Hi, I've got a new one for you. Our customer runs field observation units that need to see over the next ridge without sending a crew. They want an unmanned reconnaissance helicopter that takes off beside a truck, flies a programmed route and sends daylight and infrared video back. We'll build six a year in our own works, and the same people will overhaul them, so panels, blades and engine must come off with hand tools. The customer pays for an aircraft that comes home, so this sits at the upper end of the middle. Just don't spend on tooling that only pays off in hundreds.

Take-off mass is 275 kg with fuel and camera. It rides on the truck with its blades on: at most 1,200 mm wide, 1,300 mm high with the blades level, and 5.5 m long. It should stay up for two hours, cruise at about 100 km/h and hover on a 25 °C day without overheating. The camera has to turn all the way round and tilt from the horizon to straight down, at 50 degrees a second or better. A landing at 1.5 m/s mustn't bend anything for good. If the engine quits, it has to come down on its rotor. Radios, navigation and camera run on 28 V. Once the rotor has stopped, the ground crew need one outside switch that shuts the electronics down.

We have the usual small aircraft works: sheet metal and welding, woodworking, machining and grinding, plastics forming and printing. Good suppliers nearby do castings, forgings, mouldings, heat treatment, plating, rubber and circuit boards. The one thing we don't have is composite lay-up, and I don't want to start it for this.

The designer's answer:

**Lift and power**

At 275 kg the rotor lifts 2.7 kN. My piece list comes to about 328 kg with full tanks, so I size the drive for 3.2 kN. A 4.4 m rotor sweeps 15.2 m², and ideal hover power is √(3,218³ / (2 × 1.225 × 15.2)) = 30 kW. A real rotor is about two-thirds efficient, so the mast needs some 45 kW: 540 N m at 785 rpm. A 3.6 m rotor would need 30 × 4.4/3.6 = 37 kW ideal, or about 55 kW real, which leaves a 60 kW engine too little for the tail rotor.

**Fitting the truck with the blades on**

Two blades lie in line with the body. A third would reach 2,200 × sin 60° = 1,905 mm sideways. Coaxial rotors need no tail rotor, but spacing them by a tenth of their diameter adds 440 mm of height. One main rotor and a tail rotor it is.

An engine under the gearbox would also break the height limit. It is about 380 mm tall, and only some 165 mm lies between sump and belly. I put it behind the mast, left of the tail shaft. Battery and electronics go in the nose as counterweight, with six steel trim plates ahead of them.

**From 6,300 rpm to 785**

A toothed belt (34 to 67 teeth) spans the 152 mm between crank and input shaft; bevel gears of 12 and 49 teeth turn the drive upright. Together they give 8.05:1. A second gear pair would need another oil-tight case. The bridge that holds the crank's nose carries an eccentric, which sets the belt's tension.

Main rotor and tail rotor ask 540/8.05 + 18 × 1.25/1.97 = 79 N m at the crank. The engine gives 60 kW at 6,500 rpm, or 88 N m, and losses and the 2 kW generator take most of the difference. A freewheel in the upper pulley lets both rotors run on when the engine stops. It is rated 300 N m against 540/4.08 + 22.5 = 155 N m.

The 42CrMo4 mast is weakest at its two key seats. Counting only the 25 mm core, 690 N m at full engine torque gives 225 MPa.

**A head that carries 60 kN**

Each blade with its grip is estimated at 10 kg, centred 0.87 m out: 10 × 0.87 × 82.2² = 59 kN. I choose a teetering hub on one pin. Separate flapping hinges would each have to carry that pull; here it passes straight through one steel yoke. Inside each grip, a shoulder pulls on a roller thrust bearing and a pinned nut. The spindle's thread relief is 21.7 mm across: 60,000/370 = 162 MPa.

Drive torque reaches the hub through the 16 mm teeter pin, as a couple across bushes 65 mm apart: 690/0.065 = 10.6 kN. That bends the hardened pin to 10,600 × 12.75/402 = 336 MPa at the mast's surface. These stresses are static: fatigue of mast, spindles and pin, and the thrust bearings' life, must be worked out before release.

Without lay-up, the blades are metal and wood. A solid aluminium blade would weigh about 16 kg outboard of its root and more than double the pull. A 7075 spar in the front quarter with a cedar afterbody is lighter and keeps the mass forward, against flutter.

**Pitch control**

Three servos move a swashplate. I estimate up to 100 N m to twist a blade, or 1,020 N at the 98 mm horn. If both blades push alike, each servo sees 680 N; if they push opposite ways, one servo sees about 1,130 N. That needs measuring, but a flight control can't live on its servos' peak, and a rated 40 N m on a 45 mm arm would give only 889 N. I take servos rated 55 N m, which gives 1,222 N. That is only 8% above an estimate, so a higher reading calls for stronger servos. A low gear does it, not a bigger motor: 55 N m at 87°/s, or 1.52 rad/s, is 84 W, and each servo draws 28 × 4 = 112 W. The blades still turn at 45 × 1.52/98 = 0.70 rad/s, or 40° a second.

**Tail**

The tail rotor stands 2,605 mm behind the mast, so its disc clears the main one by about 25 mm in plan, blade corners included. Full engine torque asks 690/2.605 = 265 N of it; I estimate 340 N available. At the boom's root that bends the 1.5 mm wall to under 30 MPa, screw holes included. The tail shaft is aluminium like the boom, so both grow alike with heat.

**Frame, skin and landing gear**

Four milled 6061 frames, laser-cut plates and machined sills carry everything. At six a year, flat plate needs jigs but no dies. Bare, about 0.5 m² of frontage would cost some 6.6 kW at 100 km/h; a smooth pod costs roughly 2 kW. Its panels are 3 mm sheet, vacuum-formed over simple tools: ASA generally, PPSU for the two rear cowls, which cover the muffler. Grilles, the belly radome and the rear fairing are printed in PA12. The boom is two pressed 5052 halves, welded. Tail blades are laminate, fin and stabiliser plywood.

The two cross tubes are the landing spring. A 1.5 m/s touchdown at 328 kg brings 369 J and, by estimate, 5.2 kN a leg. At the saddle that is 5,200 × 350/1,720 = 1,060 MPa, so 36 × 2 mm tube in 42CrMo4 must be hardened and tempered above that. Rubber liners let the tubes rock in their saddles.

**Camera**

A drum tilts between two cheeks that pan with it. About 4 kg within 0.13 m radius, brought to 60°/s in 0.1 s, needs at most 0.7 N m; the tilt motor gives 2. Panning about 8 kg at the same rate needs at most 1.4 N m; the pan motor gives 3. Slip rings allow endless pan.

**Heat, fuel and wiring**

Two fans should draw 0.65 m³/s through the radiator. That air carries 0.65 × 1.16 × 1,005 = 760 W/K, so 30 kW warms it by 40 K. Two welded tanks of about 30 l stand beside the mast, where burning fuel barely shifts the balance.

Looms run between radiator shroud and side plates, through firewall grommets and down the boom. Fuel and coolant hoses pass the firewall too. Engine, clutch, freewheel, bearings, servos, radios and camera are bought.

**Building and overhauling it**

Main frames, plates and firewall are screwed together first. The gearbox goes in from above with its belt hanging; the engine slides in from behind, its pulley into the belt. Then come cooler, tanks, sills, nose and tail frames, turret, avionics, boom, rotors and belly, then landing gear and cowls. Panels come off with screws and main blades with two bolts each, but the landing gear has to come off before the belly panels. The saddle caps must be undone, and done up again, with the skids on the ground; in between, a hoist sets the drained aircraft on a stand under the main frames, so that nobody works beneath it while it hangs. The engine comes out aft, but only after the landing gear, rear belly, rear cowls, boom, tail deck, tail frame and rear sills.

**Check against the brief**

- Take-off mass 275 kg: missed. I estimate 285 kg dry and 328 kg fuelled, the price of metal and wood. Even empty tanks leave it 10 kg over, so I have to ask: will the customer take 328 kg, or must 53 kg come out of structure and equipment, at a higher price? The rotor brake will add to both figures.
- Width: to be tested. It is 1,186 mm over the unloaded skids, but I estimate that the fuelled aircraft's own weight spreads them by up to 13 mm, which leaves about 1 mm; if it measures wider, the skids must move in. Height: met, 1,258 mm to the lifting eye. Length: met, 5.2 m at most, with main and tail blades both in line with the body.
- Two hours: to be tested. Hovering with full tanks takes 52 kW for the rotors and 2 kW for the generator; at 0.4 kg/kWh that burns 43 kg, all that the tanks hold. What falling weight and cruise save has to be worked out; if it leaves no reserve, the tanks must grow.
- 100 km/h, cooling at 25 °C and descent without power: to be tested.
- Programmed route and video: not shown. Navigation unit, control board, camera and transmitter are in the model; flight software and radio range beyond a ridge are still to be worked out and tested.
- Camera: met for movement, with endless pan, 10° up to 100° down, and 60°/s. Straight aft, the belly radome hides roughly the first 10° below the horizon, and legs and skids cross the view to the sides. The customer must say whether that will do; if not, turret, radome or legs have to move.
- Landing at 1.5 m/s: to be tested. I estimate a limit of 1.7 m/s for a level touchdown on all four legs; one skid touching first is still to be calculated.
- 28 V: met. Outside switch: met for the electronics; the battery's two fused feeds stay live up to their relays.
- Hand tools: met for blades and upper panels. Missed for belly and engine, which also need the hoist and stand: can the works accept that, or must both be redesigned to come off without them?
- Six a year: met, with simple forming tools for the panels and a press tool for the boom halves. Price: not costed.

Weak spots remain. Hovering with full tanks uses all the rated rotor torque even before the brake adds its mass, so there is little left for altitude. The centre of mass lies an estimated 24 mm behind and 17 mm left of the mast when dry, 12 and 15 mm when fuelled; cyclic must hold that. There is no rotor brake, so the crew wait for the rotor to run down, its blades at chest height. A brake on the input shaft, which can't come on in flight, must stop it; its torque, heat and mass have to be worked out.

I haven't yet put the brake into the model below, nor designed the stand, whose pads, strength and footing have to be worked out. I won't release the aircraft without the brake and an answer on its mass; the stand must be ready before the first main frames are screwed together, since the landing gear follows the belly.

design.py (build123d, millimetres) builds the pieces and their assembly, and ends with product, the parts list, where each made piece names the folder of its shop programs. Its other words: bodies: what moves as one, the first standing still; joins: how the copies of a body hold; joints: a tree, each at 0 in the pose drawn; stops: copies that meet at the end of a range; loops: pins that close a linkage; couples: gears, screws, belts and cables; cables: drawn only; order: each copy with the way it comes from, and how far; show: about six seconds of the product at work; yearly: how many are made in a year; spec: the ratings, loads, sizes and flows of such a product; drives: what moves each axis; tools: tool points with their payload; balances: it walks, flies, swims or balances. Part 1 of 6:

FILE: design.py
"""Unmanned observation helicopter, 275 kg class. +x is the nose, the mast stands at x = 0, the skids on z = 0."""
import math
import re
from bisect import bisect
from functools import cache
from itertools import accumulate

from build123d import *


# ================================================================ features that many pieces share
UP, DOWN, FORE, AFT, LEFT, RIGHT = (0, 0, 1), (0, 0, -1), (1, 0, 0), (-1, 0, 0), (0, 1, 0), (0, -1, 0)
SIDES = (-1, 1)  # right, left
PITCH = {3: 0.5, 4: 0.7, 5: 0.8, 6: 1.0, 8: 1.25, 10: 1.5, 12: 1.75}  # ISO 261 coarse
CLEAR = {3: 3.4, 4: 4.5, 5: 5.5, 6: 6.6, 8: 9, 10: 11, 12: 13.5}  # ISO 273 medium
TIGHT, SLIP = 0.02, 0.04  # on the diameter of a press fit and of a sliding fit
SNUG, SHRUNK = 0.01, 0.06  # on the diameter of a housing that grips a bearing's outer ring; of an aluminium one that runs hot
CUT, KEEP = Mode.SUBTRACT, Mode.INTERSECT
ON_FLOOR = (Align.CENTER, Align.CENTER, Align.MIN)


def sin(degrees):
    return math.sin(math.radians(degrees))


def cos(degrees):
    return math.cos(math.radians(degrees))


def at(x, y, z, way=UP, x_way=None):
    """A place whose z axis points along way."""
    way = Vector(way).normalized()
    x_way = Vector(x_way or (FORE if abs(way.X) < 0.9 else LEFT))
    return Plane((x, y, z), x_way - way * x_way.dot(way), way).location


def axis_of(place):
    return Plane(place).z_dir


def circle_of(count, diameter, z, way=UP, first=0, frame=Location()):
    """Places on a bolt circle about the frame's z axis."""
    return [frame * Rot(0, 0, first + 360 * k / count) * at(diameter / 2, 0, z, way) for k in range(count)]


def moved(frame, places):
    return [frame * place for place in places]


def each(frames, places):
    return [frame * place for frame in frames for place in places]


def sunk(places, depth):
    """The same places, depth further into the work."""
    return [place * Pos(0, 0, -depth) for place in places]


def outline(points):
    """A face from corners (x, y) or (x, y, radius)."""
    edges, ends = [], []
    for k, point in enumerate(points):
        here, radius = Vector(point[:2]), point[2] if len(point) > 2 else 0
        back, ahead = ((Vector(points[(k + step) % len(points)][:2]) - here).normalized() for step in (-1, 1))
        half = math.radians(back.get_angle(ahead)) / 2
        if radius and half < math.radians(89.5):
            ends.append((here + back * (radius / math.tan(half)), here + ahead * (radius / math.tan(half))))
            edges.append(Edge.make_three_point_arc(ends[-1][0], here + (back + ahead).normalized() * (radius / math.sin(half) - radius), ends[-1][1]))
        else:
            ends.append((here, here))
    edges += [Edge.make_line(a[1], b[0]) for a, b in zip(ends, ends[1:] + ends[:1]) if (a[1] - b[0]).length > 1e-6]
    return Face(Wire(edges))


def oblong(x0, x1, y0, y1, radius=0):
    return [(x0, y0, radius), (x1, y0, radius), (x1, y1, radius), (x0, y1, radius)]


def disc(x, y, diameter):
    return Face(Wire([Edge.make_circle(diameter / 2, Plane((x, y, 0)))]))


def both_ways(half):
    """An outline that is symmetric about its first axis, from its upper half."""
    return [*half, *((p[0], -p[1], *p[2:]) for p in half[::-1] if p[1])]


def prism(shape, axis, start, end):
    """The outline, given in (y, z), (x, z) or (x, y), drawn out along axis X, Y or Z."""
    plane = {"X": Plane.YZ.offset(start), "Y": Plane.XZ.offset(-start), "Z": Plane.XY.offset(start)}[axis]
    face = shape if isinstance(shape, Face) else outline(shape)
    return Solid.extrude(plane * face, Vector({"X": FORE, "Y": LEFT, "Z": UP}[axis]) * (end - start))


def pad(shape, axis, start, end, mode=Mode.ADD):
    """Extrudes the outline onto, or out of, the piece that is being built."""
    add(prism(shape, axis, start, end), mode=mode)


def section(points):
    """A half section from corners (radius, z) or (radius, z, chamfer)."""
    corners = []
    for k, point in enumerate(points):
        here = Vector(point[:2])
        steps = (-1, 1) if len(point) > 2 else ()
        corners += [tuple(here + (Vector(points[(k + s) % len(points)][:2]) - here).normalized() * point[2])[:2] for s in steps] or [point]
    return Plane.XZ * outline(corners)


def spun(points, place=Location(), mode=Mode.ADD):
    """Revolves the half section about the z axis of place."""
    revolve(place * section(points), Axis(place.position, axis_of(place)), mode=mode)


def spun_round(points, place=Location()):
    """Likewise, from corners (radius, z) or (radius, z, fillet)."""
    revolve(place * (Plane.XZ * outline(points)), Axis(place.position, axis_of(place)))


def rod(start, end, diameter, mode=Mode.ADD):
    way = Vector(end) - Vector(start)
    add(Solid.make_cylinder(diameter / 2, way.length, Plane(start, z_dir=way)), mode=mode)


def hole_tool(points):
    return Solid.revolve(section(points), 360, Axis.Z)


def holes(places, diameter, depth, above=1):
    """Plain holes; each place lies on the face, with z pointing out of it."""
    tool = Solid.make_cylinder(diameter / 2, depth + above, Plane((0, 0, -depth)))
    add([tool.moved(place) for place in places], mode=CUT)


def thread_depth(size, grip):
    return round(grip + 1.5 * PITCH[size], 1)


def tapped(places, size, grip, above=1):
    """Blind threads for screws that go in by grip, with the tap drill's run-out."""
    depth, core = thread_depth(size, grip), (size - PITCH[size]) / 2
    bottom = depth + 2 * PITCH[size]
    tool = hole_tool([(0, above), (size / 2, above), (size / 2, -depth), (core, -depth), (core, -bottom), (0, -bottom - 0.6 * core)])
    add([tool.moved(place) for place in places], mode=CUT)


def countersunk(places, size, depth):
    head, shank = 1.12 * size + 0.2, CLEAR[size] / 2  # ISO 10642
    tool = hole_tool([(0, 1), (head + 1, 1), (shank, shank - head), (shank, -depth), (0, -depth)])
    add([tool.moved(place) for place in places], mode=CUT)


def threads(places, size, grip):
    """The tapped holes of a bought unit, for the product's list."""
    return [{"male": False, "d": size, "pitch": PITCH[size], "from": list(p.position), "to": list(q.position)} for p, q in zip(places, sunk(places, thread_depth(size, grip)))]


def ring(bore, outside, length, chamfer=0.3):
    """A plain sleeve on z = 0."""
    with BuildPart() as part:
        spun([(bore / 2, 0, chamfer), (outside / 2, 0, chamfer), (outside / 2, length, chamfer), (bore / 2, length, chamfer)])
    return part.part


# ================================================================ standard parts
HEX = {5: 8, 6: 10, 8: 13, 10: 16, 12: 18, 20: 30, 24: 36}  # across flats
SOCKET = {3: 2.5, 4: 3, 5: 4, 6: 5, 8: 6, 10: 8, 12: 10}
CAP_HEAD = {3: 5.5, 4: 7, 5: 8.5, 6: 10, 8: 13, 10: 16, 12: 18}
BUTTON_HEAD = {3: (5.7, 1.65, 2), 4: (7.6, 2.2, 2.5), 5: (9.5, 2.75, 3), 6: (10.5, 3.3, 4)}
NUTS = {"ISO7040": {6: (5.2, 7), 8: (6.8, 9.2), 12: (10.8, 14.4)}}  # heights of the hexagon and overall
CASTLE_NUT = {10: (8, 12, 15, 2.8), 24: (19, 27, 34, 5.5)}  # hexagon, overall, crown, slots
WASHER = {6: (6.4, 12, 1.6), 12: (13, 24, 2.5)}
FITTED_BOLT = (13, 22.5)  # M12: shank, length of the thread
DOG_POINT = (5.5, 4)  # M8
SHOULDER_SCREW = (8, 13, 16, 7)  # 10: thread, its length, head, its height


def hexagon(flats, z0, z1, mode=Mode.ADD):
    pad([(flats / 2 / cos(30) * cos(a), flats / 2 / cos(30) * sin(a)) for a in range(0, 360, 60)], "Z", z0, z1, mode)


def hex_body(size, height):
    flats, corner = HEX[size], HEX[size] / 2 / cos(30) + 0.1
    rise = (corner - flats / 2) * 0.8
    spun([(0, 0), (flats / 2 - 0.05, 0), (corner, rise), (corner, height - rise), (flats / 2 - 0.05, height), (0, height)])
    hexagon(flats, -1, height + 1, KEEP)


@cache
def standard(name):
    """A screw, nut, washer, pin or rivet by its name."""
    kind, size, length = re.fullmatch(r"(\w+) M?([\d.]+)x?([\d.]*)", name).groups()
    size, length = float(size), float(length or 0)
    r = size / 2
    shank = [(0, -length), (r, -length, min(0.12 * size, 0.6)), (r, 0)]
    with BuildPart() as part:
        if kind == "ISO4762":
            spun([*shank, (CAP_HEAD[size] / 2, 0), (CAP_HEAD[size] / 2, size, 0.1 * size), (0, size)])
            hexagon(SOCKET[size], 0.45 * size, size, CUT)
        elif kind == "ISO7380":
            head, high, key = BUTTON_HEAD[size]
            spun([*shank, (head / 2, 0), (head / 2, 0.15 * high), (0.45 * head, 0.4 * high), (0.22 * head + 0.2, high), (0, high)])
            hexagon(key, 0.4 * high, high, CUT)
        elif kind == "ISO10642":
            spun([*shank[:2], (r, -0.62 * size), (1.12 * size, 0), (0, 0)])
            hexagon(0.6 * size, -0.4 * size, 0, CUT)
        elif kind == "ISO7379":
            thread, reach, head, high = SHOULDER_SCREW
            spun([(0, -length - reach), (thread / 2, -length - reach, 0.6), (thread / 2, -length), (r, -length), (r, 0), (head / 2, 0), (head / 2, high, 0.7), (0, high)])
            hexagon(5, 0.5 * high, high, CUT)
        elif kind == "DIN935":
            height, top, crown, slot = CASTLE_NUT[size]
            hex_body(size, height)
            rod((0, 0, height), (0, 0, top), crown)
            add([prism(oblong(-crown, crown, -slot / 2, slot / 2), "Z", height, top).rotate(Axis.Z, a) for a in (0, 60, 120)], mode=CUT)
            holes([at(0, 0, top)], size, top + 1)
        elif kind == "DIN609":
            fit, reach = FITTED_BOLT
            hex_body(size, 8)
            spun([*shank[:2], (r, reach - length), (fit / 2, reach - length, 0.4), (fit / 2, 0), (0, 0)])
        elif kind == "ISO4028":
            dog, reach = DOG_POINT
            spun([(0, -length), (dog / 2, -length, 0.3), (dog / 2, reach - length), (r, reach - length, 0.6), (r, 0), (0, 0)])
            hexagon(r, -0.4 * size, 0, CUT)
        elif kind in ("ISO4026", "ROD"):
            spun([*shank, (0, 0)])
            if kind == "ISO4026":
                hexagon(r, -0.52 * size, 0, CUT)
        elif kind == "TAPPING":
            spun([(0, -length), (0.1 * size, -length), (r, 0.8 * size - length), (r, 0), (0.94 * size, 0), (0.94 * size, 0.48 * size), (0.64 * size, 0.83 * size), (0, 0.83 * size)])
            for slot in (oblong(-0.45 * size, 0.45 * size, -0.4, 0.4), oblong(-0.4, 0.4, -0.45 * size, 0.45 * size)):
                pad(slot, "Z", 0.38 * size, size, CUT)
        elif kind == "RIVET":
            dome = [(r, 0), (0.875 * size, 0), (0.7 * size, 0.33 * size), (0.35 * size, 0.55 * size), (0, 0.6 * size)]
            spun([*dome, *((x, -length - z) for x, z in dome[::-1])])
        elif kind in ("ISO2338", "ISO8734"):
            spun([(0, 0), (r, 0, 0.1 * size), (r, length, 0.1 * size), (0, length)])
        elif kind == "ISO7089":
            bore, outside, thick = WASHER[size]
            spun(oblong_points(bore / 2, outside / 2, 0, thick))
        else:
            height, collar = NUTS[kind][size] if kind in NUTS else (r, r)
            hex_body(size, height)
            if collar > height:
                spun([(0, height), (0.47 * HEX[size], height), (0.4 * HEX[size], collar), (0, collar)])
            holes([at(0, 0, collar)], size, collar + 1)
    return part.part


def slotted_nut(bore, outside, thick):
    with BuildPart() as part:
        spun([(bore / 2, 0), (outside / 2, 0, 0.5), (outside / 2, thick, 2), (bore / 2, thick)])
        add([prism(oblong(outside / 2 - 2, outside, -2.5, 2.5), "Z", -1, thick + 1).rotate(Axis.Z, a) for a in (0, 90, 180, 270)], mode=CUT)
    return part.part


def o_ring(inside, cord):
    with BuildPart() as part:
        Torus((inside + cord) / 2, cord / 2)
    return part.part


def groove(r, z, cord):
    """Corners up a spigot round the groove for an O-ring, which is squeezed by a fifth."""
    half, root = round(cord * 2 / 3, 1), r - 0.8 * cord
    return [(r, z - half), (root, z - half), (root, z + half), (r, z + half)]


def inner_ring(bore, outside, width):
    with BuildPart() as part:
        spun(oblong_points(bore / 2, race(bore, outside) / 2, 0, width))
    return part.part


def outer_ring(bore, outside, width):
    with BuildPart() as part:
        spun([(race(bore, outside) / 2 + 0.25, 0), (outside / 2, 0, 0.3), (outside / 2, width, 0.3), (race(bore, outside) / 2 + 0.25, width)])
    return part.part


def race(bore, outside):
    return bore + 0.32 * (outside - bore)


def oblong_points(x0, x1, y0, y1):
    return [p[:2] for p in oblong(x0, x1, y0, y1)]


def make_key(width, height, length):
    """DIN 6885 A, lying along z on x = 0."""
    with BuildPart() as part:
        pad(oblong(-width / 2, width / 2, 0, length, width / 2), "X", 0, height)
    return part.part


def key_seat(width, length, floor, z, turn=0):
    add(prism(oblong(-width / 2, width / 2, z, z + length, width / 2), "X", floor, floor + 20).rotate(Axis.Z, turn), mode=CUT)


# ================================================================ pod: lines plan
SEAM_Z = 550  # the belly ends and the cowls begin here, on the widest line
SKIN = 3
# One row a station: x, keel z, bottom, bilge, (half beam, its height, half of the upright band), flank, shoulder, foot, side, ridge, crown z
POD_ROWS = [
    (-860, 432, (35, 434), (72, 470), (80, 550, 25), (66, 592), (48, 606), (36, 622), (30, 642), (17, 652), 653),
    (-830, 430, (38, 432), (78, 468), (86, 550, 26), (72, 594), (52, 610), (39, 626), (32, 645), (18, 655), 656),
    (-785, 426, (50, 428), (102, 464), (118, 550, 28), (100, 598), (76, 620), (56, 638), (42, 655), (22, 665), 667),
    (-755, 423, (62, 425), (125, 460), (148, 550, 32), (130, 618), (106, 652), (82, 678), (58, 696), (30, 705), 708),
    (-725, 419, (74, 421), (150, 457), (180, 550, 38), (165, 660), (142, 730), (112, 772), (78, 796), (40, 808), 812),
    (-688, 414, (88, 417), (178, 453), (214, 550, 44), (204, 705), (184, 800), (148, 856), (102, 886), (52, 900), 904),
    (-640, 408, (104, 411), (210, 448), (252, 550, 48), (240, 725), (212, 830), (168, 888), (114, 920), (58, 934), 938),
    (-560, 396, (125, 400), (255, 442), (302, 550, 50), (276, 735), (238, 848), (180, 906), (120, 936), (60, 951), 955),
    (-470, 383, (145, 387), (298, 436), (350, 550, 50), (316, 740), (252, 858), (184, 912), (124, 950), (62, 971), 975),
    (-345, 365, (168, 369), (348, 428), (408, 550, 50), (368, 735), (278, 862), (190, 905), (130, 975), (66, 1001), 1005),
    (-230, 354, (185, 358), (385, 422), (452, 550, 50), (408, 730), (300, 862), (200, 908), (148, 1000), (74, 1030), 1034),
    (-120, 348, (195, 352), (410, 418), (482, 550, 50), (436, 728), (318, 864), (216, 914), (168, 1028), (84, 1056), 1059),
    (0, 345, (200, 349), (424, 416), (498, 550, 50), (452, 728), (328, 866), (226, 918), (172, 1040), (88, 1061), 1062),
    (110, 345, (200, 349), (428, 416), (503, 550, 50), (458, 728), (332, 868), (220, 918), (150, 1038), (78, 1058), 1059),
    (200, 347, (200, 351), (428, 418), (504, 550, 50), (460, 728), (334, 868), (206, 916), (142, 992), (74, 1014), 1016),
    (290, 351, (200, 355), (426, 420), (502, 550, 50), (460, 728), (334, 870), (200, 908), (134, 950), (70, 965), 967),
    (372, 357, (200, 361), (422, 424), (497, 550, 50), (460, 728), (330, 872), (196, 894), (128, 920), (66, 933), 936),
    (560, 378, (196, 382), (404, 438), (476, 550, 48), (450, 720), (312, 860), (182, 834), (118, 872), (60, 891), 895),
    (748, 408, (180, 412), (368, 462), (430, 550, 44), (410, 696), (280, 828), (168, 764), (108, 802), (55, 829), 833),
    (850, 444, (160, 447), (325, 484), (382, 565, 38), (360, 683), (246, 780), (150, 734), (96, 769), (48, 788), 792),
    (940, 484, (128, 487), (255, 515), (302, 582, 30), (286, 668), (194, 728), (122, 708), (78, 731), (39, 743), 746),
    (1005, 526, (90, 528), (174, 548), (206, 598, 21), (190, 654), (134, 686), (88, 685), (56, 694), (28, 699), 700),
    (1042, 563, (50, 564), (95, 577), (113, 608, 12), (102, 638), (74, 654), (50, 657), (31, 660), (15, 662), 662),
    (1055, 600, (10, 600), (19, 603), (23, 612, 3), (21, 619), (15, 622), (10, 623), (6, 624), (3, 624), 624),
]


def hermite(knots, values, s):
    """A curve through the values that never overshoots them."""
    k = min(max(bisect(knots, s) - 1, 0), len(knots) - 2)
    rate = lambda i: [(b - a) / (knots[i + 1] - knots[i]) for a, b in zip(values[i], values[i + 1])]
    slope = lambda i: rate(0) if i == 0 else rate(i - 1) if i == len(knots) - 1 else [2 * p * q / (p + q) if p * q > 0 else 0 for p, q in zip(rate(i - 1), rate(i))]
    h = knots[k + 1] - knots[k]
    t = (s - knots[k]) / h
    return [(1 + 2 * t) * (1 - t) ** 2 * a + t * (1 - t) ** 2 * h * p + t * t * (3 - 2 * t) * b + t * t * (t - 1) * h * q for a, b, p, q in zip(values[k], values[k + 1], slope(k), slope(k + 1))]


def blend(points, u):
    """The cubic B-spline that a list of points steers, at u."""
    i, t = math.floor(u), u % 1
    weights = ((1 - t) ** 3 / 6, (3 * t ** 3 - 6 * t * t + 4) / 6, (-3 * t ** 3 + 3 * t * t + 3 * t + 1) / 6, t ** 3 / 6)
    return [sum(w * p for w, p in zip(weights, column)) for column in zip(*(points(i + k) for k in (-1, 0, 1, 2)))]


POD_NET = [[x, 0, keel, *bottom, *bilge, beam - 0.1 * band, mid - band, beam, mid, beam, mid + band, *flank, *shoulder, *foot, *side, *ridge, 0, crown]
           for x, keel, bottom, bilge, (beam, mid, band), flank, shoulder, foot, side, ridge, crown in POD_ROWS]
POD_RUN = [0, *accumulate(math.hypot(b[0] - a[0], 0.7 * max(abs(q - p) for p, q in zip(a[1:], b[1:]))) for a, b in zip(POD_NET, POD_NET[1:]))]
POD_STEPS = 56


@cache
def pod_station(k):
    return hermite(POD_RUN, POD_NET, k * POD_RUN[-1] / POD_STEPS) if 0 <= k <= POD_STEPS else [2 * a - b for a, b in zip(*map(pod_station, (0, 1) if k < 0 else (POD_STEPS, POD_STEPS - 1)))]


def pod_point(u, v):
    """The outside of the pod: u runs from the keel (0) up the right side to the crown (11) and on down the left, v from the tail (0) to the nose."""
    x, *net = blend(pod_station, v)
    corner = lambda i: (-net[2 * (i % 22)], net[2 * (i % 22) + 1]) if i % 22 <= 11 else (net[2 * (22 - i % 22)], net[2 * (22 - i % 22) + 1])
    return Vector(x, *blend(corner, u))


def pod_normal(u, v):
    return (pod_point(u, v + 0.01) - pod_point(u, v - 0.01)).cross(pod_point(u + 0.01, v) - pod_point(u - 0.01, v)).normalized()


def solve(rising, goal, low, high):
    for _ in range(32):
        low, high = ((low + high) / 2, high) if rising((low + high) / 2) < goal else (low, (low + high) / 2)
    return low


@cache
def pod_v(x):
    return solve(lambda v: pod_point(0, v).X, x, 0, POD_STEPS)


def on_pod(x, u, side=-1):
    """The place on the outside at station x, with z pointing out."""
    u = u if side < 0 else 22 - u
    return at(*pod_point(u, pod_v(x)), pod_normal(u, pod_v(x)))


def u_at(x, z=None, top=None, bottom=None):
    """u at station x: at height z, or at a half breadth on top or underneath."""
    point = lambda u: pod_point(u, pod_v(x))
    if z is not None:
        return solve(lambda u: point(u).Z, z, 0, 11)
    return solve(lambda u: point(u).Y, -top, 5, 11) if top is not None else solve(lambda u: -point(u).Y, bottom, 0, 4)


def on_flank(x, z, side):
    return on_pod(x, u_at(x, z), side)


def half_breadth(x, z):
    return on_flank(x, z, 1).position.Y


@cache
def pod_ring(v, depth):
    points = [pod_point(u / 2, v) - pod_normal(u / 2, v) * depth for u in range(44)]
    return Wire([Edge.make_spline(points, periodic=True, parameters=list(range(45)))])


@cache
def pod_body(depth=0):
    """The solid that lies depth under the outside."""
    ends = []
    for v, back in ((0, -0.5), (POD_STEPS, 1)):
        points = [pod_point(u / 2, v) - pod_normal(u / 2, v) * depth for u in range(44)]
        ends.append(Wire([Edge.make_spline([(pod_point(0, v).X - back * depth, p.Y, p.Z) for p in points], periodic=True, parameters=list(range(45)))]))
    return Solid.make_loft([ends[0], *(pod_ring(v, depth) for v in range(1, POD_STEPS)), ends[1]])


def pod_layer(region, outer, inner):
    """What lies in the region between two depths under the outside."""
    add(region)
    add(pod_body(outer), mode=KEEP)
    add(pod_body(inner), mode=CUT)


# ================================================================ pod: cowls and what is fixed to them
NOSE_X, FRONT_X, MAST_SEAM_X, REAR_X, TAIL_X = 748, 378, -12, -350, -830  # upright seams
DOOR_TOP, DOOR_STEP = 872, (784, 811)  # the door's top edge ahead of the mast, and the ends of its lower part behind it
HATCH_Y = 272
FUEL_DOOR_X, FUEL_DOOR_Z = -530, 728
GAP = 0.8  # each panel stops this short of its seam
UNDER = SKIN + 0.1  # depth of whatever backs the skin
EDGE = 8  # from a seam to its screws
FAR = 1300
MAST_HOLE = 244
LEG_Z, LEG_D, SADDLE_Y = 380, 36, 225
TURRET_X, TURRET_Z, TURRET_R = 590, 325, 132
SIDE_MESH = [(-242, 830, 6), (-60, 832, 6), (-60, 880, 6), (-242, 887, 6)]  # x, z
INTAKE = [(32, 250, 6), (280, 152, 6), (96, 136, 6), (37, 158, 6)]  # x, y
FRONT_INTAKE = both_ways([(148, 62, 6), (280, 84, 6)])
LOUVRE_X, LOUVRE_Y, LOUVRE_Z, LOUVRE_D = -465, 247, 838, 128
LOUVRE_LEAN, LOUVRE_H = 10, 144  # its opening is cut at a slant, as an oval that looks round from the side
VENT_X, VENT_Y, VENT_SIZE = 665, 305, (96, 44)
LIGHT_X, LIGHT_Z = 45, 600
RADOME_X, RADOME_D, RADOME_Z = 30, 246, 250
VIDEO_ANTENNA_X = -690
OUTLET = at(-824, 0, 881, (-cos(49), 0, sin(49)), LEFT)  # mouth of the exhaust
OUTLET_HOLE, OUTLET_HOLE_D = OUTLET * Pos(0, -13, -40), 168
STOP_BUTTON = on_flank(250, 505, 1)
FUEL_VENT, FUEL_VENT_D = on_pod(-240, u_at(-240, bottom=300), 1), 22.5
OIL_DRAIN = on_pod(-130, u_at(-130, bottom=40), 1)
FAN_X, FAN_Y, FAN_BORE = 260, 86, 160  # the cooling air leaves through the belly
STATIC_X, STATIC_Z = 0, 700
MESH_WALL, LAND_WALL, LAND_BOSS = 6, 7.9, 15  # depths of their inner faces


def block(x0, x1, y0, y1, z0, z1):
    return prism(oblong(x0, x1, min(y0, y1), max(y0, y1)), "Z", z0, z1)


def flipped(points, side):
    return [(p[0], side * p[1], *p[2:]) for p in points]


def spread(start, end, count):
    return [start + (end - start) * k / (count - 1) for k in range(count)]


def leg_notch(x):
    """The slot for a cross tube, wider at its saddles."""
    narrow, wide = LEG_D / 2 + 4, 44
    half = [(x + narrow, SADDLE_Y - 28, 5), (x + wide, SADDLE_Y - 28, 5), (x + wide, SADDLE_Y + 28, 5), (x + narrow, SADDLE_Y + 28, 5), (x + narrow, 345, 15)]
    half += [(2 * x - p[0], *p[1:]) for p in half[::-1]]
    return both_ways(half)


def step_z(x):
    return DOOR_STEP[0] + (DOOR_STEP[1] - DOOR_STEP[0]) * (x - REAR_X) / (MAST_SEAM_X - REAR_X)


def sill_screws(x0, x1, count, above, side):
    return [on_flank(x, SEAM_Z + (EDGE if above else -EDGE), side) for x in spread(x0, x1, count)]


def hoop_screws(x, side, z=(), top=(), bottom=()):
    return [on_pod(x, u, side) for u in (*(u_at(x, h) for h in z), *(u_at(x, top=y) for y in top), *(u_at(x, bottom=y) for y in bottom))]


@cache
def cowl_screws(panel, side):
    """The M4 screws of one side of a panel, into frames and sills."""
    nose, front, rear, tail = NOSE_X - EDGE, FRONT_X - EDGE, REAR_X - EDGE, TAIL_X + 11
    return {
        "nose dome": lambda: hoop_screws(nose + 2 * EDGE, side, z=(480, 604, 725), top=(250, 50), bottom=(120, 280)),
        "front belly": lambda: sill_screws(425, 700, 7, False, side) + hoop_screws(nose, side, z=(495,), bottom=(200, 320)) + hoop_screws(front + 2 * EDGE, side, z=(455, 500)),
        "centre belly": lambda: sill_screws(-295, 325, 13, False, side) + hoop_screws(front, side, z=(455, 500)) + hoop_screws(rear + 2 * EDGE, side, z=(470, 505)),
        "rear belly": lambda: sill_screws(-770, -406, 15, False, side) + hoop_screws(rear, side, z=(470, 505)) + hoop_screws(tail, side, z=(490, 520)),
        "front cowl": lambda: sill_screws(450, 675, 2, True, side) + hoop_screws(nose, side, z=(580, 665, 760)) + hoop_screws(front + 2 * EDGE, side, z=(580, 725, 850)),
        "hatch": lambda: hoop_screws(nose, side, top=(HATCH_Y - 23, 70)) + hoop_screws(front + 2 * EDGE, side, top=(HATCH_Y - 23, 70)),
        "door": lambda: sill_screws(-265, 295, 4, True, side) + hoop_screws(front, side, z=(580, 725, 850)) + hoop_screws(rear + 2 * EDGE, side, z=(580, 680, 765)),
        "mast fairing": lambda: hoop_screws(front, side, top=(250, 70)),
        "rear cowl": lambda: sill_screws(-730, -575, 3, True, side) + hoop_screws(tail, side, z=(580,)) + hoop_screws(rear, side, z=(750, 860), top=(45,)),
        "fuel door": lambda: sill_screws(-505, -425, 2, True, side) + hoop_screws(rear, side, z=(600, 705)),
    }[panel]()


def panel_screws(*panels):
    return [place for panel in panels for side in SIDES for place in cowl_screws(panel, side)]


def door_land_screws(side):
    return [on_flank(x, step_z(x) - EDGE, side) for x in (-290, -160, -40)] + [on_flank(MAST_SEAM_X + 10, DOOR_STEP[1], side)] + [on_flank(x, DOOR_TOP - 7, side) for x in (30, 175, 330)]


def fairing_land_screws(side):
    return hoop_screws(MAST_SEAM_X + 10, side, z=(890, 965, 1020))


def land_rivets(side):
    return hoop_screws(MAST_SEAM_X - 9, side, z=spread(850, 1020, 8)) + [on_flank(x, step_z(x) + 6, side) for x in (-315, -275)]


def mesh_rivets(side):
    return [on_flank(x, z, side) for x in (-251, -51) for z in (838, 858, 877)] + [on_flank(x, 886 - (x + 60) * 0.04, side) for x in spread(-225, -80, 5)]


DOUBLERS = {  # strips riveted behind the skin: the panel, and the rivets as x, z
    "tail doubler": ("rear belly", [(-635, z) for z in (484, 502, 520)]),
    "rear leg doubler": ("rear belly", [(x, z) for x in (-432, -408) for z in (420, 440, 460)]),
    "centre doubler": ("centre belly", [(x, z) for x in (-306, -284) for z in (415, 435, 455)]),
    "pylon doubler": ("rear cowl", list(zip(spread(-259, -292, 4), spread(921, 966, 4)))),
}


def doubler_rivets(panel, sides=SIDES):
    return [on_flank(x, z, side) for side in sides for on, points in DOUBLERS.values() if on == panel for x, z in points]


def through_skin(places, diameter):
    holes(places, diameter, 12, 3)


def other_hand(right):
    """The left piece of a pair."""
    with BuildPart() as part:
        add(right.mirror(Plane.XZ))
    return part.part


def make_nose_dome():
    with BuildPart() as part:
        pod_layer(block(NOSE_X + GAP, FAR, -FAR, FAR, 0, FAR), 0, SKIN)
        through_skin(panel_screws("nose dome"), CLEAR[4])
    return part.part


def vent_outline(side, more=0):
    length, width = VENT_SIZE[0] / 2 + more, VENT_SIZE[1] / 2 + more
    return oblong(VENT_X - length, VENT_X + length, side * VENT_Y - width, side * VENT_Y + width, width)


BELLY_CUTS = {  # seen from below
    "front belly": [leg_notch(FRONT_X), disc(TURRET_X, 0, 2 * TURRET_R + 8), *(vent_outline(side) for side in SIDES)],
    "centre belly": [leg_notch(FRONT_X), leg_notch(REAR_X), disc(RADOME_X, 0, 60), oblong(FAN_X - 78, FAN_X + 78, -FAN_Y - 78, FAN_Y + 78, 70)],
    "rear belly": [leg_notch(REAR_X), disc(VIDEO_ANTENNA_X, 0, 70)],
}


def belly(panel, x0, x1, across=(-FAR, FAR), more_holes=()):
    with BuildPart() as part:
        pod_layer(block(x0, x1, *across, 0, SEAM_Z - GAP), 0, SKIN)
        add([prism(cut, "Z", 0, 520) for cut in BELLY_CUTS[panel]], mode=CUT)
        through_skin(panel_screws(panel), CLEAR[4])
        rivets = [rivet for rivet in doubler_rivets(panel) if across[0] < rivet.position.Y < across[1]]
        if rivets:
            through_skin(rivets, 3.1)
        for place, diameter in more_holes:
            through_skin([place], diameter)
    return part.part


def make_front_belly():
    return belly("front belly", FRONT_X + GAP, NOSE_X - GAP)


KEEL_GAP = 0.18  # the centre belly is formed in halves, which are glued along the keel


def make_right_belly():
    return belly("centre belly", REAR_X + GAP, FRONT_X - GAP, (-FAR, -KEEL_GAP / 2))


def make_left_belly():
    return belly("centre belly", REAR_X + GAP, FRONT_X - GAP, (KEEL_GAP / 2, FAR), [(STOP_BUTTON, 12.5), (FUEL_VENT, FUEL_VENT_D), (OIL_DRAIN, 12.5)])


def make_rear_belly():
    return belly("rear belly", TAIL_X, REAR_X - GAP)


def front_cowl(side):
    with BuildPart() as part:
        pod_layer(block(FRONT_X + GAP, NOSE_X - GAP, side * (HATCH_Y + GAP), side * FAR, SEAM_Z + GAP, FAR), 0, SKIN)
        through_skin(cowl_screws("front cowl", side), CLEAR[4])
    return part.part


def make_right_front_cowl():
    return front_cowl(-1)


def make_left_front_cowl():
    return front_cowl(1)


def make_hatch():
    with BuildPart() as part:
        pod_layer(block(FRONT_X + GAP, NOSE_X - GAP, GAP - HATCH_Y, HATCH_Y - GAP, 700, FAR), 0, SKIN)
        through_skin(panel_screws("hatch"), CLEAR[4])
    return part.part


DOOR_CUT = [(REAR_X - 50, step_z(REAR_X - 50) - GAP), (MAST_SEAM_X + GAP, DOOR_STEP[1] - GAP, 5), (MAST_SEAM_X + GAP, DOOR_TOP + 40), (REAR_X - 50, DOOR_TOP + 40)]
LIGHT_WIRE = 6


def door(side):
    with BuildPart() as part:
        pod_layer(block(REAR_X + GAP, FRONT_X - GAP, 0, side * FAR, SEAM_Z + GAP, DOOR_TOP - GAP), 0, SKIN)
        pad(DOOR_CUT, "Y", -FAR, FAR, CUT)
        through_skin(cowl_screws("door", side) + door_land_screws(side), CLEAR[4])
        through_skin([on_flank(LIGHT_X, LIGHT_Z, side)], LIGHT_WIRE + 1)
        through_skin([on_flank(STATIC_X, STATIC_Z, side)], 8.2)
    return part.part


def make_right_door():
    return door(-1)


def make_left_door():
    return door(1)


FAIRING_CUTS = [disc(0, 0, MAST_HOLE), FRONT_INTAKE, *(flipped(INTAKE, side) for side in SIDES)]  # seen from above


def make_mast_fairing():
    with BuildPart() as part:
        pod_layer(block(MAST_SEAM_X + GAP, FRONT_X - GAP, -FAR, FAR, DOOR_TOP + GAP, FAR), 0, SKIN)
        add([prism(cut, "Z", 850, FAR) for cut in FAIRING_CUTS], mode=CUT)
        through_skin(panel_screws("mast fairing") + fairing_land_screws(-1) + fairing_land_screws(1), CLEAR[4])
    return part.part


def rear_cowl_cuts(side):
    """Seen from the side: the notch for the door and, on the right, the fuel door; the mesh window."""
    x = REAR_X - GAP
    fuel = [(FUEL_DOOR_X - GAP, 500), (FUEL_DOOR_X - GAP, FUEL_DOOR_Z + GAP, 4), (x, FUEL_DOOR_Z + GAP)] if side < 0 else [(x, 500)]
    return [[*fuel, (x, DOOR_STEP[0] + GAP, 5), (30, step_z(30) + GAP), (30, 500)], SIDE_MESH]


def louvre_place(side):
    return at(LOUVRE_X, side * LOUVRE_Y, LOUVRE_Z, (0, side * cos(LOUVRE_LEAN), sin(LOUVRE_LEAN)))


def louvre_oval(less=0):
    return Face(Wire([Edge.make_ellipse((LOUVRE_D - less) / 2, (LOUVRE_H - less) / 2)]))


def louvre_opening(side, less=0):
    return louvre_place(side) * prism(louvre_oval(less), "Z", -120, 120)


def rear_cowl(side):
    with BuildPart() as part:
        pod_layer(block(TAIL_X, MAST_SEAM_X - GAP, side * GAP, side * FAR, SEAM_Z + GAP, FAR), 0, SKIN)
        add([prism(cut, "Y", -FAR, FAR) for cut in rear_cowl_cuts(side)], mode=CUT)
        add(louvre_opening(side), mode=CUT)
        pad(disc(0, 0, MAST_HOLE), "Z", 950, FAR, CUT)
        holes([OUTLET_HOLE], OUTLET_HOLE_D, 180)
        through_skin(cowl_screws("rear cowl", side) + (cowl_screws("fuel door", side) if side > 0 else []), CLEAR[4])
        through_skin(land_rivets(side) + mesh_rivets(side) + doubler_rivets("rear cowl", [side]), 3.1)
    return part.part


def make_right_rear_cowl():
    return rear_cowl(-1)


def make_left_rear_cowl():
    return rear_cowl(1)


def make_fuel_door():
    with BuildPart() as part:
        pod_layer(block(FUEL_DOOR_X + GAP, REAR_X - GAP, -FAR, 0, SEAM_Z + GAP, FUEL_DOOR_Z - GAP), 0, SKIN)
        through_skin(cowl_screws("fuel door", -1), CLEAR[4])
    return part.part


LAND_PILOT = 2.9  # for ST3.5


def land_bosses(places):
    for place in places:
        rod((place * Pos(0, 0, -MESH_WALL)).position, (place * Pos(0, 0, -LAND_BOSS)).position, 9)
    holes(places, LAND_PILOT, LAND_BOSS + 1)


def rear_land(side):
    """The strip behind the rear cowl's edges that door and fairing screw to"""
    x0, x1, x2 = REAR_X + 22, MAST_SEAM_X - 18, MAST_SEAM_X + 20
    shape = [(x0, step_z(x0) - 17), (x2, step_z(x2) - 17), (x2, 1030), (x1, 1030), (x1, step_z(x1) + 12), (x0, step_z(x0) + 12)]
    with BuildPart() as part:
        pod_layer(prism(shape, "Y", 0, side * FAR), UNDER, LAND_WALL)
        land_bosses(door_land_screws(side)[:4] + fairing_land_screws(side))
        through_skin(land_rivets(side), 3.1)
    return part.part


def front_land(side):
    """The strip behind the fairing's lower edge that the door screws to"""
    with BuildPart() as part:
        pod_layer(block(MAST_SEAM_X + 24, FRONT_X - 24, 0, side * FAR, DOOR_TOP - 17, DOOR_TOP + 8), UNDER, LAND_WALL)
        land_bosses(door_land_screws(side)[4:])
    return part.part


@cache
def make_right_rear_land():
    return rear_land(-1)


def make_left_rear_land():
    return other_hand(make_right_rear_land())


@cache
def make_right_front_land():
    return front_land(-1)


def make_left_front_land():
    return other_hand(make_right_front_land())


def doubler(name, side=-1):
    points = DOUBLERS[name][1]
    (x0, z0), (x1, z1), edge = points[0], points[-1], 8
    slanted = [(x0 - edge + 3, z0 - edge), (x0 + 2 * edge, z0 - edge), (x1 + edge - 3, z1 + edge), (x1 - 2 * edge, z1 + edge)]
    with BuildPart() as part:
        pod_layer(prism(slanted if x1 < x0 else oblong(x0 - edge, x1 + edge, z0 - edge, z1 + edge, 4), "Y", 0, side * FAR), UNDER, MESH_WALL)
        through_skin([on_flank(x, z, side) for x, z in points], 3.1)
    return part.part


@cache
def make_right_tail_doubler():
    return doubler("tail doubler")


def make_left_tail_doubler():
    return other_hand(make_right_tail_doubler())


@cache
def make_right_rear_leg_doubler():
    return doubler("rear leg doubler")


def make_left_rear_leg_doubler():
    return other_hand(make_right_rear_leg_doubler())


@cache
def make_right_centre_doubler():
    return doubler("centre doubler")


def make_left_centre_doubler():
    return other_hand(make_right_centre_doubler())


@cache
def make_right_pylon_doubler():
    return doubler("pylon doubler")


def make_left_pylon_doubler():
    return other_hand(make_right_pylon_doubler())


SLOT, SLOT_PITCH = 5.5, 7


def grille(window, rim, axis, start, end, rivets=()):
    """A slotted screen behind a window of the skin."""
    face = outline(window)
    box = face.bounding_box()
    slots = []
    for k in range(int((box.size.X - 4) // SLOT_PITCH)):
        x = box.min.X + 4 + k * SLOT_PITCH
        reach = (face & outline(oblong(x + SLOT / 2 - 0.1, x + SLOT / 2 + 0.1, -FAR, FAR))).bounding_box()
        if reach.size.Y > 6:
            slots.append(prism(oblong(x, x + SLOT, reach.min.Y, reach.max.Y), axis, start, end))
    with BuildPart() as part:
        pod_layer(prism(rim, axis, start, end), UNDER, MESH_WALL)
        add(slots, mode=CUT)
        if rivets:
            through_skin(rivets, 3.1)
    return part.part


def side_grille(side):
    return grille(SIDE_MESH, [(-258, 822, 4), (-44, 825, 4), (-44, 891, 4), (-258, 899, 4)], "Y", 0, side * FAR, mesh_rivets(side))


def intake_grille(side):
    return grille(flipped(INTAKE, side), flipped([(22, 263, 5), (312, 148, 4), (98, 127, 5), (27, 151, 5)], side), "Z", 850, FAR)


def chin_grille(side):
    return grille(vent_outline(side), vent_outline(side, 8), "Z", 300, 520)


@cache
def make_right_side_grille():
    return side_grille(-1)


def make_left_side_grille():
    return other_hand(make_right_side_grille())


@cache
def make_right_intake_grille():
    return intake_grille(-1)


def make_left_intake_grille():
    return other_hand(make_right_intake_grille())


def make_front_grille():
    return grille(FRONT_INTAKE, both_ways([(139, 70, 6), (289, 95, 6)]), "Z", 850, FAR)


@cache
def make_right_chin_grille():
    return chin_grille(-1)


def make_left_chin_grille():
    return other_hand(make_right_chin_grille())


SLAT_PITCH, SLAT_FACE = 20, 6


def louvre(side):
    """A round frame with five level slats, flush with the cowl."""
    inside = disc(LOUVRE_X, LOUVRE_Z, LOUVRE_D - 9)
    edges = [LOUVRE_Z - 30 + k * SLAT_PITCH for k in range(5)]
    gaps = [inside & outline(oblong(-FAR, FAR, low, high)) for low, high in zip([0] + [z + SLAT_FACE / 2 for z in edges[:-1]], [z - SLAT_FACE / 2 for z in edges])]
    with BuildPart() as flange:
        pod_layer(louvre_opening(side, -16), UNDER, MESH_WALL)
    with BuildPart() as part:
        pod_layer(louvre_opening(side, 0.8), 0, LAND_WALL)
        add(flange.part)
        add([prism(gap.faces()[0], "Y", 0, side * FAR) for gap in gaps], mode=CUT)
    return part.part


@cache
def make_right_louvre():
    return louvre(-1)


def make_left_louvre():
    return other_hand(make_right_louvre())


LAMP_D, LAMP_X, LAMP_HEIGHT = 34, 22, 16


def lamp_place(side):
    return on_flank(LIGHT_X, LIGHT_Z, side) * at(LAMP_X, 0, LAMP_HEIGHT + 4, FORE)


def blister(side):
    """The teardrop that carries a position light, on its oval foot."""
    foot, lamp = on_flank(LIGHT_X, LIGHT_Z, side), lamp_place(side)
    with BuildPart() as part:
        add(prism(oblong(-60, 60, -35, 35, 34), "Z", -8, 2.5).moved(foot))
        with BuildSketch(Plane(lamp * Rot(90, 0, 0))) as drop:
            with BuildLine():
                Spline((0, -74), (9, -62), (18, -32), (21, 0), tangents=((1, 0.3), (0, 1)))
                Polyline((21, 0), (0, 0), (0, -74))
            make_face()
        revolve(axis=Axis(lamp.position, axis_of(lamp)))
        add(pod_body(-0.1), mode=CUT)
        holes([lamp], LAMP_D + 0.2, 14, 30)
        holes([lamp], LIGHT_WIRE + 4, LAMP_X + 6)
        holes([foot * Pos(0, 0, LAMP_HEIGHT + 4)], LIGHT_WIRE + 2, 30, 0)
    return part.part


def make_right_blister():
    return blister(-1)


def make_left_blister():
    return blister(1)


def make_position_light():
    with BuildPart() as part:
        Sphere(LAMP_D / 2)
        pad(oblong(-20, 20, -20, 20), "Z", -20, 0, CUT)
        rod((0, 0, -14), (0, 0, 0), LAMP_D)
        rod((0, 0, -LAMP_X - 5), (0, 0, -14), LIGHT_WIRE + 3)  # its contact stem
    return part.part


def rear_fairing_body(wall):
    x0, half, floor = -790 + wall, 82 - wall, 254 + wall
    boat = prism(both_ways([(x0, half, half - 1), (-560, half, 250), (-415 - wall, 40 - wall, 25)]), "Z", floor, 480)
    keel = prism([(-800, floor), (-505 - wall, floor, 170), (-412 - 1.5 * wall, 372), (-412 - 1.5 * wall, 490), (-800, 490)], "Y", -100, 100)
    return (boat & keel) + prism(disc(-478, 22, 114 - 2 * wall), "Z", floor + 3, 480)


def make_rear_fairing():
    with BuildPart() as part:
        add(rear_fairing_body(0))
        add(rear_fairing_body(SKIN), mode=CUT)
        add(pod_body(-0.1), mode=CUT)
    return part.part


ALTIMETER_Z = RADOME_Z + 14
ALTIMETER_SCREWS = [at(RADOME_X + x, 0, ALTIMETER_Z) for x in (-66, 66)]


def make_belly_radome():
    with BuildPart() as part:
        for wall, mode in ((0, Mode.ADD), (SKIN, CUT)):
            cup = outline([(0, RADOME_Z + wall), (RADOME_D / 2 - wall, RADOME_Z + wall, 32 - wall), (RADOME_D / 2 - wall, 400), (0, 400)])
            revolve(Pos(RADOME_X, 0, 0) * (Plane.XZ * cup), Axis((RADOME_X, 0, 0), UP), mode=mode)
        for place in ALTIMETER_SCREWS:
            rod(place.position, place.position - (0, 0, 12), 11)
        holes(ALTIMETER_SCREWS, LAND_PILOT, 10)
        add(pod_body(-0.1), mode=CUT)
    return part.part


# ================================================================ frame
FRAME_T, RING = 32, 15  # width of a frame; its windows lie this far under the outside
NOSE_FRAME_X, FRONT_FRAME_X, REAR_FRAME_X = NOSE_X - 19, FRONT_X - 17, REAR_X - 13  # their rear faces
FRAME_FOOT_Z = 412
FIREWALL_X, FIREWALL_T = REAR_FRAME_X + FRAME_T, 0.8
BAY_X = (FIREWALL_X + FIREWALL_T, FRONT_FRAME_X)  # between the main frames
PLATE_T, SIDE_Y, POST = 10, 205, 16  # side plates and the posts that they stand against
SIDE_Z = (416, 850)
SIDE_SCREW_Z = (480, 620, 720, 820)
SILL_HALF, SILL_FOOT, SILL_SCREW_Z = 15, 12, 545
BEAM_Z = (530, 552)
FLOOR_Z, NOSE_FLOOR_T = 440, 6
DECK_Z, DECK_T, DECK_X = 560, 12, 150
DRIVE_Z = 630  # pinion shaft and tail shaft
CRANK_Y, CRANK_Z = 123, 540
BOOM_ROOT = at(TAIL_X, 0, 518, AFT, UP)
ROOT_CIRCLE, ROOT_FLANGE, ROOT_PILOT = 110, 16, 84
SHAFT_BEARING = (17, 30, 7)  # 6903
SKIN_GRIP = 5  # of an M4 x 8 through the skin

SILL_Y = {"nose": 375, "front": 455, "rear": 372, "tail": 70}  # where the sills are screwed to each frame
SILL_SCREW = {"nose": 5, "front": 5, "rear": 8, "tail": 5}
SADDLE_SCREWS, SADDLE_GRIP = [at(0, y, 0) for y in (-14, 14)], 12


def sill_joints(frame, x, way):
    return [at(x, side * SILL_Y[frame], SILL_SCREW_Z, way) for side in SIDES]


def side_plate_joints(x, way):
    return [at(x, side * SIDE_Y, z, way) for side in SIDES for z in SIDE_SCREW_Z]


def engine_floor_joints(frame, x, way):
    return [at(x, y, FLOOR_Z + PLATE_T / 2, way) for y in ((-160, -55, 55, 160) if frame == "rear" else (-16, 16))]


def nose_floor_joints(x, z):
    return [at(x + FRAME_T / 2, side * y, z) for side in SIDES for y in ((60, 168) if x == FRONT_FRAME_X else (194, 333))]


NOSE_RIB_Y, NOSE_RIB_SCREW_Z = 150, (421, 541)
NOSE_RIB_SCREWS = [at(FRONT_FRAME_X, side * NOSE_RIB_Y, z, AFT) for side in SIDES for z in NOSE_RIB_SCREW_Z]


def saddle_joints(x, z, way):
    return [at(x, side * SADDLE_Y + p.position.Y, z, way) for side in SIDES for p in SADDLE_SCREWS]


def ring_line(x):
    """The inner edge of a frame's ring at station x, as corners in (y, z)."""
    half = []
    for u in (0, 1, 1.5, 2, 2.5, 3, 4, 5, 5.5, 6, 6.5, 7, 7.5, 8, 9, 10, 11):
        place = on_pod(x, u, 1)
        way = axis_of(place)
        point = place.position - Vector(0, way.Y, way.Z).normalized() * RING
        half.append((round(point.Y), round(point.Z)))
    return half + [(-y, z) for y, z in half[-2:0:-1]]


def clipped(points, y0, y1, z0, z1, radius=11):
    """The part of an outline inside a rectangle, with round corners."""
    for index, limit, sign in ((0, y0, 1), (0, y1, -1), (1, z0, 1), (1, z1, -1)):
        kept = []
        for a, b in zip(points, points[1:] + points[:1]):
            da, db = sign * (a[index] - limit), sign * (b[index] - limit)
            kept += [a] * (da >= 0) + ([tuple(p + (q - p) * da / (da - db) for p, q in zip(a, b))] if da * db < 0 else [])
        points = kept
    corner = lambda p: any(abs(p[i] - v) < 1e-6 for i, v in ((0, y0), (0, y1), (1, z0), (1, z1)))
    points = [p for p in points if corner(p) or all(math.dist(p, q) > 30 for q in points if corner(q))]
    return [(*p, radius) for p in points]


def frame_windows(frame):
    inner, outer = SIDE_Y - POST / 2, SIDE_Y + POST / 2
    low, high = BEAM_Z[0], SILL_SCREW_Z + 12
    if frame == "nose":
        line = ring_line(NOSE_FRAME_X + FRAME_T - 4)
        return [clipped(line, -FAR, FAR, 0, low), clipped(line, -FAR, FAR, BEAM_Z[1], FAR)]
    line = ring_line(FRONT_FRAME_X + FRAME_T if frame == "front" else REAR_FRAME_X + 4)
    foot = FRAME_FOOT_Z + 18
    middle = [(foot, low), (BEAM_Z[1], FAR)] if frame == "front" else [(FLOOR_Z + 14, FAR)]
    return [clipped(line, -inner, inner, *z) for z in middle] + [clipped(line, *y, *z) for y in ((outer, FAR), (-FAR, -outer)) for z in ((foot, low), (high, FAR))]


def frame_blank(frame, x, bottom=0):
    add(block(x, x + FRAME_T, -FAR, FAR, bottom, FAR))
    add(pod_body(UNDER), mode=KEEP)
    add([prism(window, "X", x - 1, x + FRAME_T + 1) for window in frame_windows(frame)], mode=CUT)


@cache
def all_cowl_screws():
    return panel_screws("nose dome", "front belly", "centre belly", "rear belly", "front cowl", "hatch", "door", "mast fairing", "rear cowl", "fuel door")


def skin_threads(x0, x1, side=0):
    """Threads for the cowl screws that fall between two stations, on one side or both."""
    tapped(sunk([p for p in all_cowl_screws() if x0 < p.position.X < x1 and p.position.Y * side >= 0], UNDER), 4, SKIN_GRIP)


def make_nose_frame():
    x = NOSE_FRAME_X
    with BuildPart() as part:
        frame_blank("nose", x)
        holes(sill_joints("nose", x, AFT), CLEAR[5], FRAME_T + 1)
        holes(nose_floor_joints(x, BEAM_Z[1]), 5, BEAM_Z[1] - BEAM_Z[0] + 1)
        skin_threads(x, x + FRAME_T)
    return part.part

def make_front_frame():
    x = FRONT_FRAME_X
    with BuildPart() as part:
        frame_blank("front", x, FRAME_FOOT_Z)
        holes(sill_joints("front", x, AFT) + side_plate_joints(x, AFT) + NOSE_RIB_SCREWS, CLEAR[5], FRAME_T + 1)
        holes(nose_floor_joints(x, BEAM_Z[1]), 5, BEAM_Z[1] - BEAM_Z[0] + 1)
        tapped(saddle_joints(FRONT_X, FRAME_FOOT_Z, DOWN), 6, SADDLE_GRIP)
        skin_threads(x, x + FRAME_T)
    return part.part


def make_rear_frame():
    x = REAR_FRAME_X
    with BuildPart() as part:
        frame_blank("rear", x, FRAME_FOOT_Z)
        (_, y, z), post, r = FILLER_NECK.position, -SIDE_Y - POST / 2, 27
        lug = [(-SIDE_Y, z + r + 12), (post, z + r + 12), (post, z + r, 11), (y - r, z + r, r - 1)]
        pad(lug + [(p[0], 2 * z - p[1], *p[2:]) for p in lug[::-1]], "X", x, x + FRAME_T)  # steadies the filler neck
        holes([FILLER_NECK], FILLER_D + 0.2, FRAME_T + 1)
        holes(sill_joints("rear", x, AFT), CLEAR[SILL_SCREW["rear"]], FRAME_T + 1)
        holes(side_plate_joints(x, AFT) + engine_floor_joints("rear", x, AFT), CLEAR[5], FRAME_T + 1)
        tapped(saddle_joints(REAR_X, FRAME_FOOT_Z, DOWN), 6, SADDLE_GRIP)
        skin_threads(x, x + FRAME_T)
    return part.part


# The boom's moments pass by four M8 into two knees, which stand between the engine floor and a tail deck across the sills: a closed box.
ROOT_SCREWS = circle_of(6, ROOT_CIRCLE, ROOT_FLANGE, UP, 0, BOOM_ROOT)
KNEE_SCREWS, CROWN_SCREWS = [p for p in ROOT_SCREWS if abs(p.position.Y) > 1], ROOT_SCREWS[::3]
KNEE_Y, KNEE_T, KNEE_END, KNEE_GRIP = ROOT_CIRCLE / 2 * sin(60), 16, -668, 22
KNEE_FOOT_X, KNEE_HEAD_X = (-752, -717, -682), (-760, -720, -680)
TAIL_DECK_Z, TAIL_DECK_T, LONGERON = SEAM_Z + SILL_HALF, 6, 30  # the rear sills reach this far under the outside
TAIL_FLOOR_SINK, TAIL_FRAME_TOP = 7, 650


def make_tail_frame():
    x = TAIL_X + FRAME_T
    with BuildPart() as part:
        add(block(TAIL_X, x, -FAR, FAR, 0, TAIL_FRAME_TOP))
        add(pod_body(UNDER), mode=KEEP)
        holes([BOOM_ROOT], ROOT_PILOT, FRAME_T + 1)
        holes(sunk(KNEE_SCREWS, ROOT_FLANGE), CLEAR[8], FRAME_T + 1)
        holes(sunk(CROWN_SCREWS, ROOT_FLANGE), 8, FRAME_T + 1)
        holes([at(TAIL_X, 0, DRIVE_Z, AFT)], 26, FRAME_T + 1)
        holes([at(TAIL_X, 0, DRIVE_Z, AFT)], SHAFT_BEARING[1] - SNUG, SHAFT_BEARING[2])
        holes(engine_floor_joints("tail", TAIL_X, AFT), CLEAR[5], FRAME_T + 1)
        holes(engine_floor_joints("tail", TAIL_X, AFT), 9.5, TAIL_FLOOR_SINK)
        tapped(sill_joints("tail", x, FORE), 5, 10)
        skin_threads(TAIL_X, x)
    return part.part


SILL_BAYS = {  # ends; the frames there; which feet are tapped
    "front": ((FRONT_FRAME_X + FRAME_T, NOSE_FRAME_X), ("front", "nose"), (True, True)),
    "centre": (BAY_X, ("rear", "front"), (False, False)),
    "rear": ((TAIL_X + FRAME_T, REAR_FRAME_X), ("tail", "rear"), (False, True)),
}


def inside_sill(x, depth):
    """The half breadth of a line that lies depth under the outside."""
    return round(half_breadth(x, SEAM_Z - SILL_HALF) - depth / abs(axis_of(on_flank(x, SEAM_Z, 1)).Y))


def tail_deck_screws(side):
    """Into the rear sill; into the knee."""
    z = TAIL_DECK_Z + TAIL_DECK_T
    return [at(x, side * inside_sill(x, 20), z) for x in (-748, -715, -682)], [at(x, side * KNEE_Y, z) for x in KNEE_HEAD_X]


def sill(bay, side):
    """A longeron along the seam, with a foot at each end."""
    (x0, x1), frames, threaded = SILL_BAYS[bay]
    edge = [(x, inside_sill(x, RING + 2)) for x in spread(x0 + SILL_FOOT, x1 - SILL_FOOT, 6)]
    if bay == "rear":
        edge[1:] = [(x, inside_sill(x, LONGERON)) for x in (-760, -690, -600, -500, x1 - 3 * SILL_FOOT)]
    y0, y1 = (SILL_Y[frame] - SILL_SCREW[frame] - 4 for frame in frames)
    plan = [(x0, FAR), (x0, y0), (x0 + SILL_FOOT, y0), (*edge[0], 4), *((*p, 20) for p in edge[1:-1]), (*edge[-1], 4), (x1 - SILL_FOOT, y1), (x1, y1), (x1, FAR)]
    with BuildPart() as part:
        pad(flipped(plan, side), "Z", SEAM_Z - SILL_HALF, SEAM_Z + SILL_HALF)
        add(pod_body(UNDER), mode=KEEP)
        for x, way, frame, tap in zip((x0, x1), (AFT, FORE), frames, threaded):
            place, size = at(x, side * SILL_Y[frame], SILL_SCREW_Z, way), SILL_SCREW[frame]
            if tap and size > 5:
                tapped([place], size, 15.2)
            else:
                holes([place], size if tap else CLEAR[size], SILL_FOOT + 0.5)
        if bay == "rear":
            tapped(sunk(tail_deck_screws(side)[0], TAIL_DECK_T), 6, 14)
        skin_threads(x0, x1, side)
    return part.part


def make_right_front_sill():
    return sill("front", -1)


def make_left_front_sill():
    return sill("front", 1)


def make_right_centre_sill():
    return sill("centre", -1)


def make_left_centre_sill():
    return sill("centre", 1)


def make_right_rear_sill():
    return sill("rear", -1)


def make_left_rear_sill():
    return sill("rear", 1)
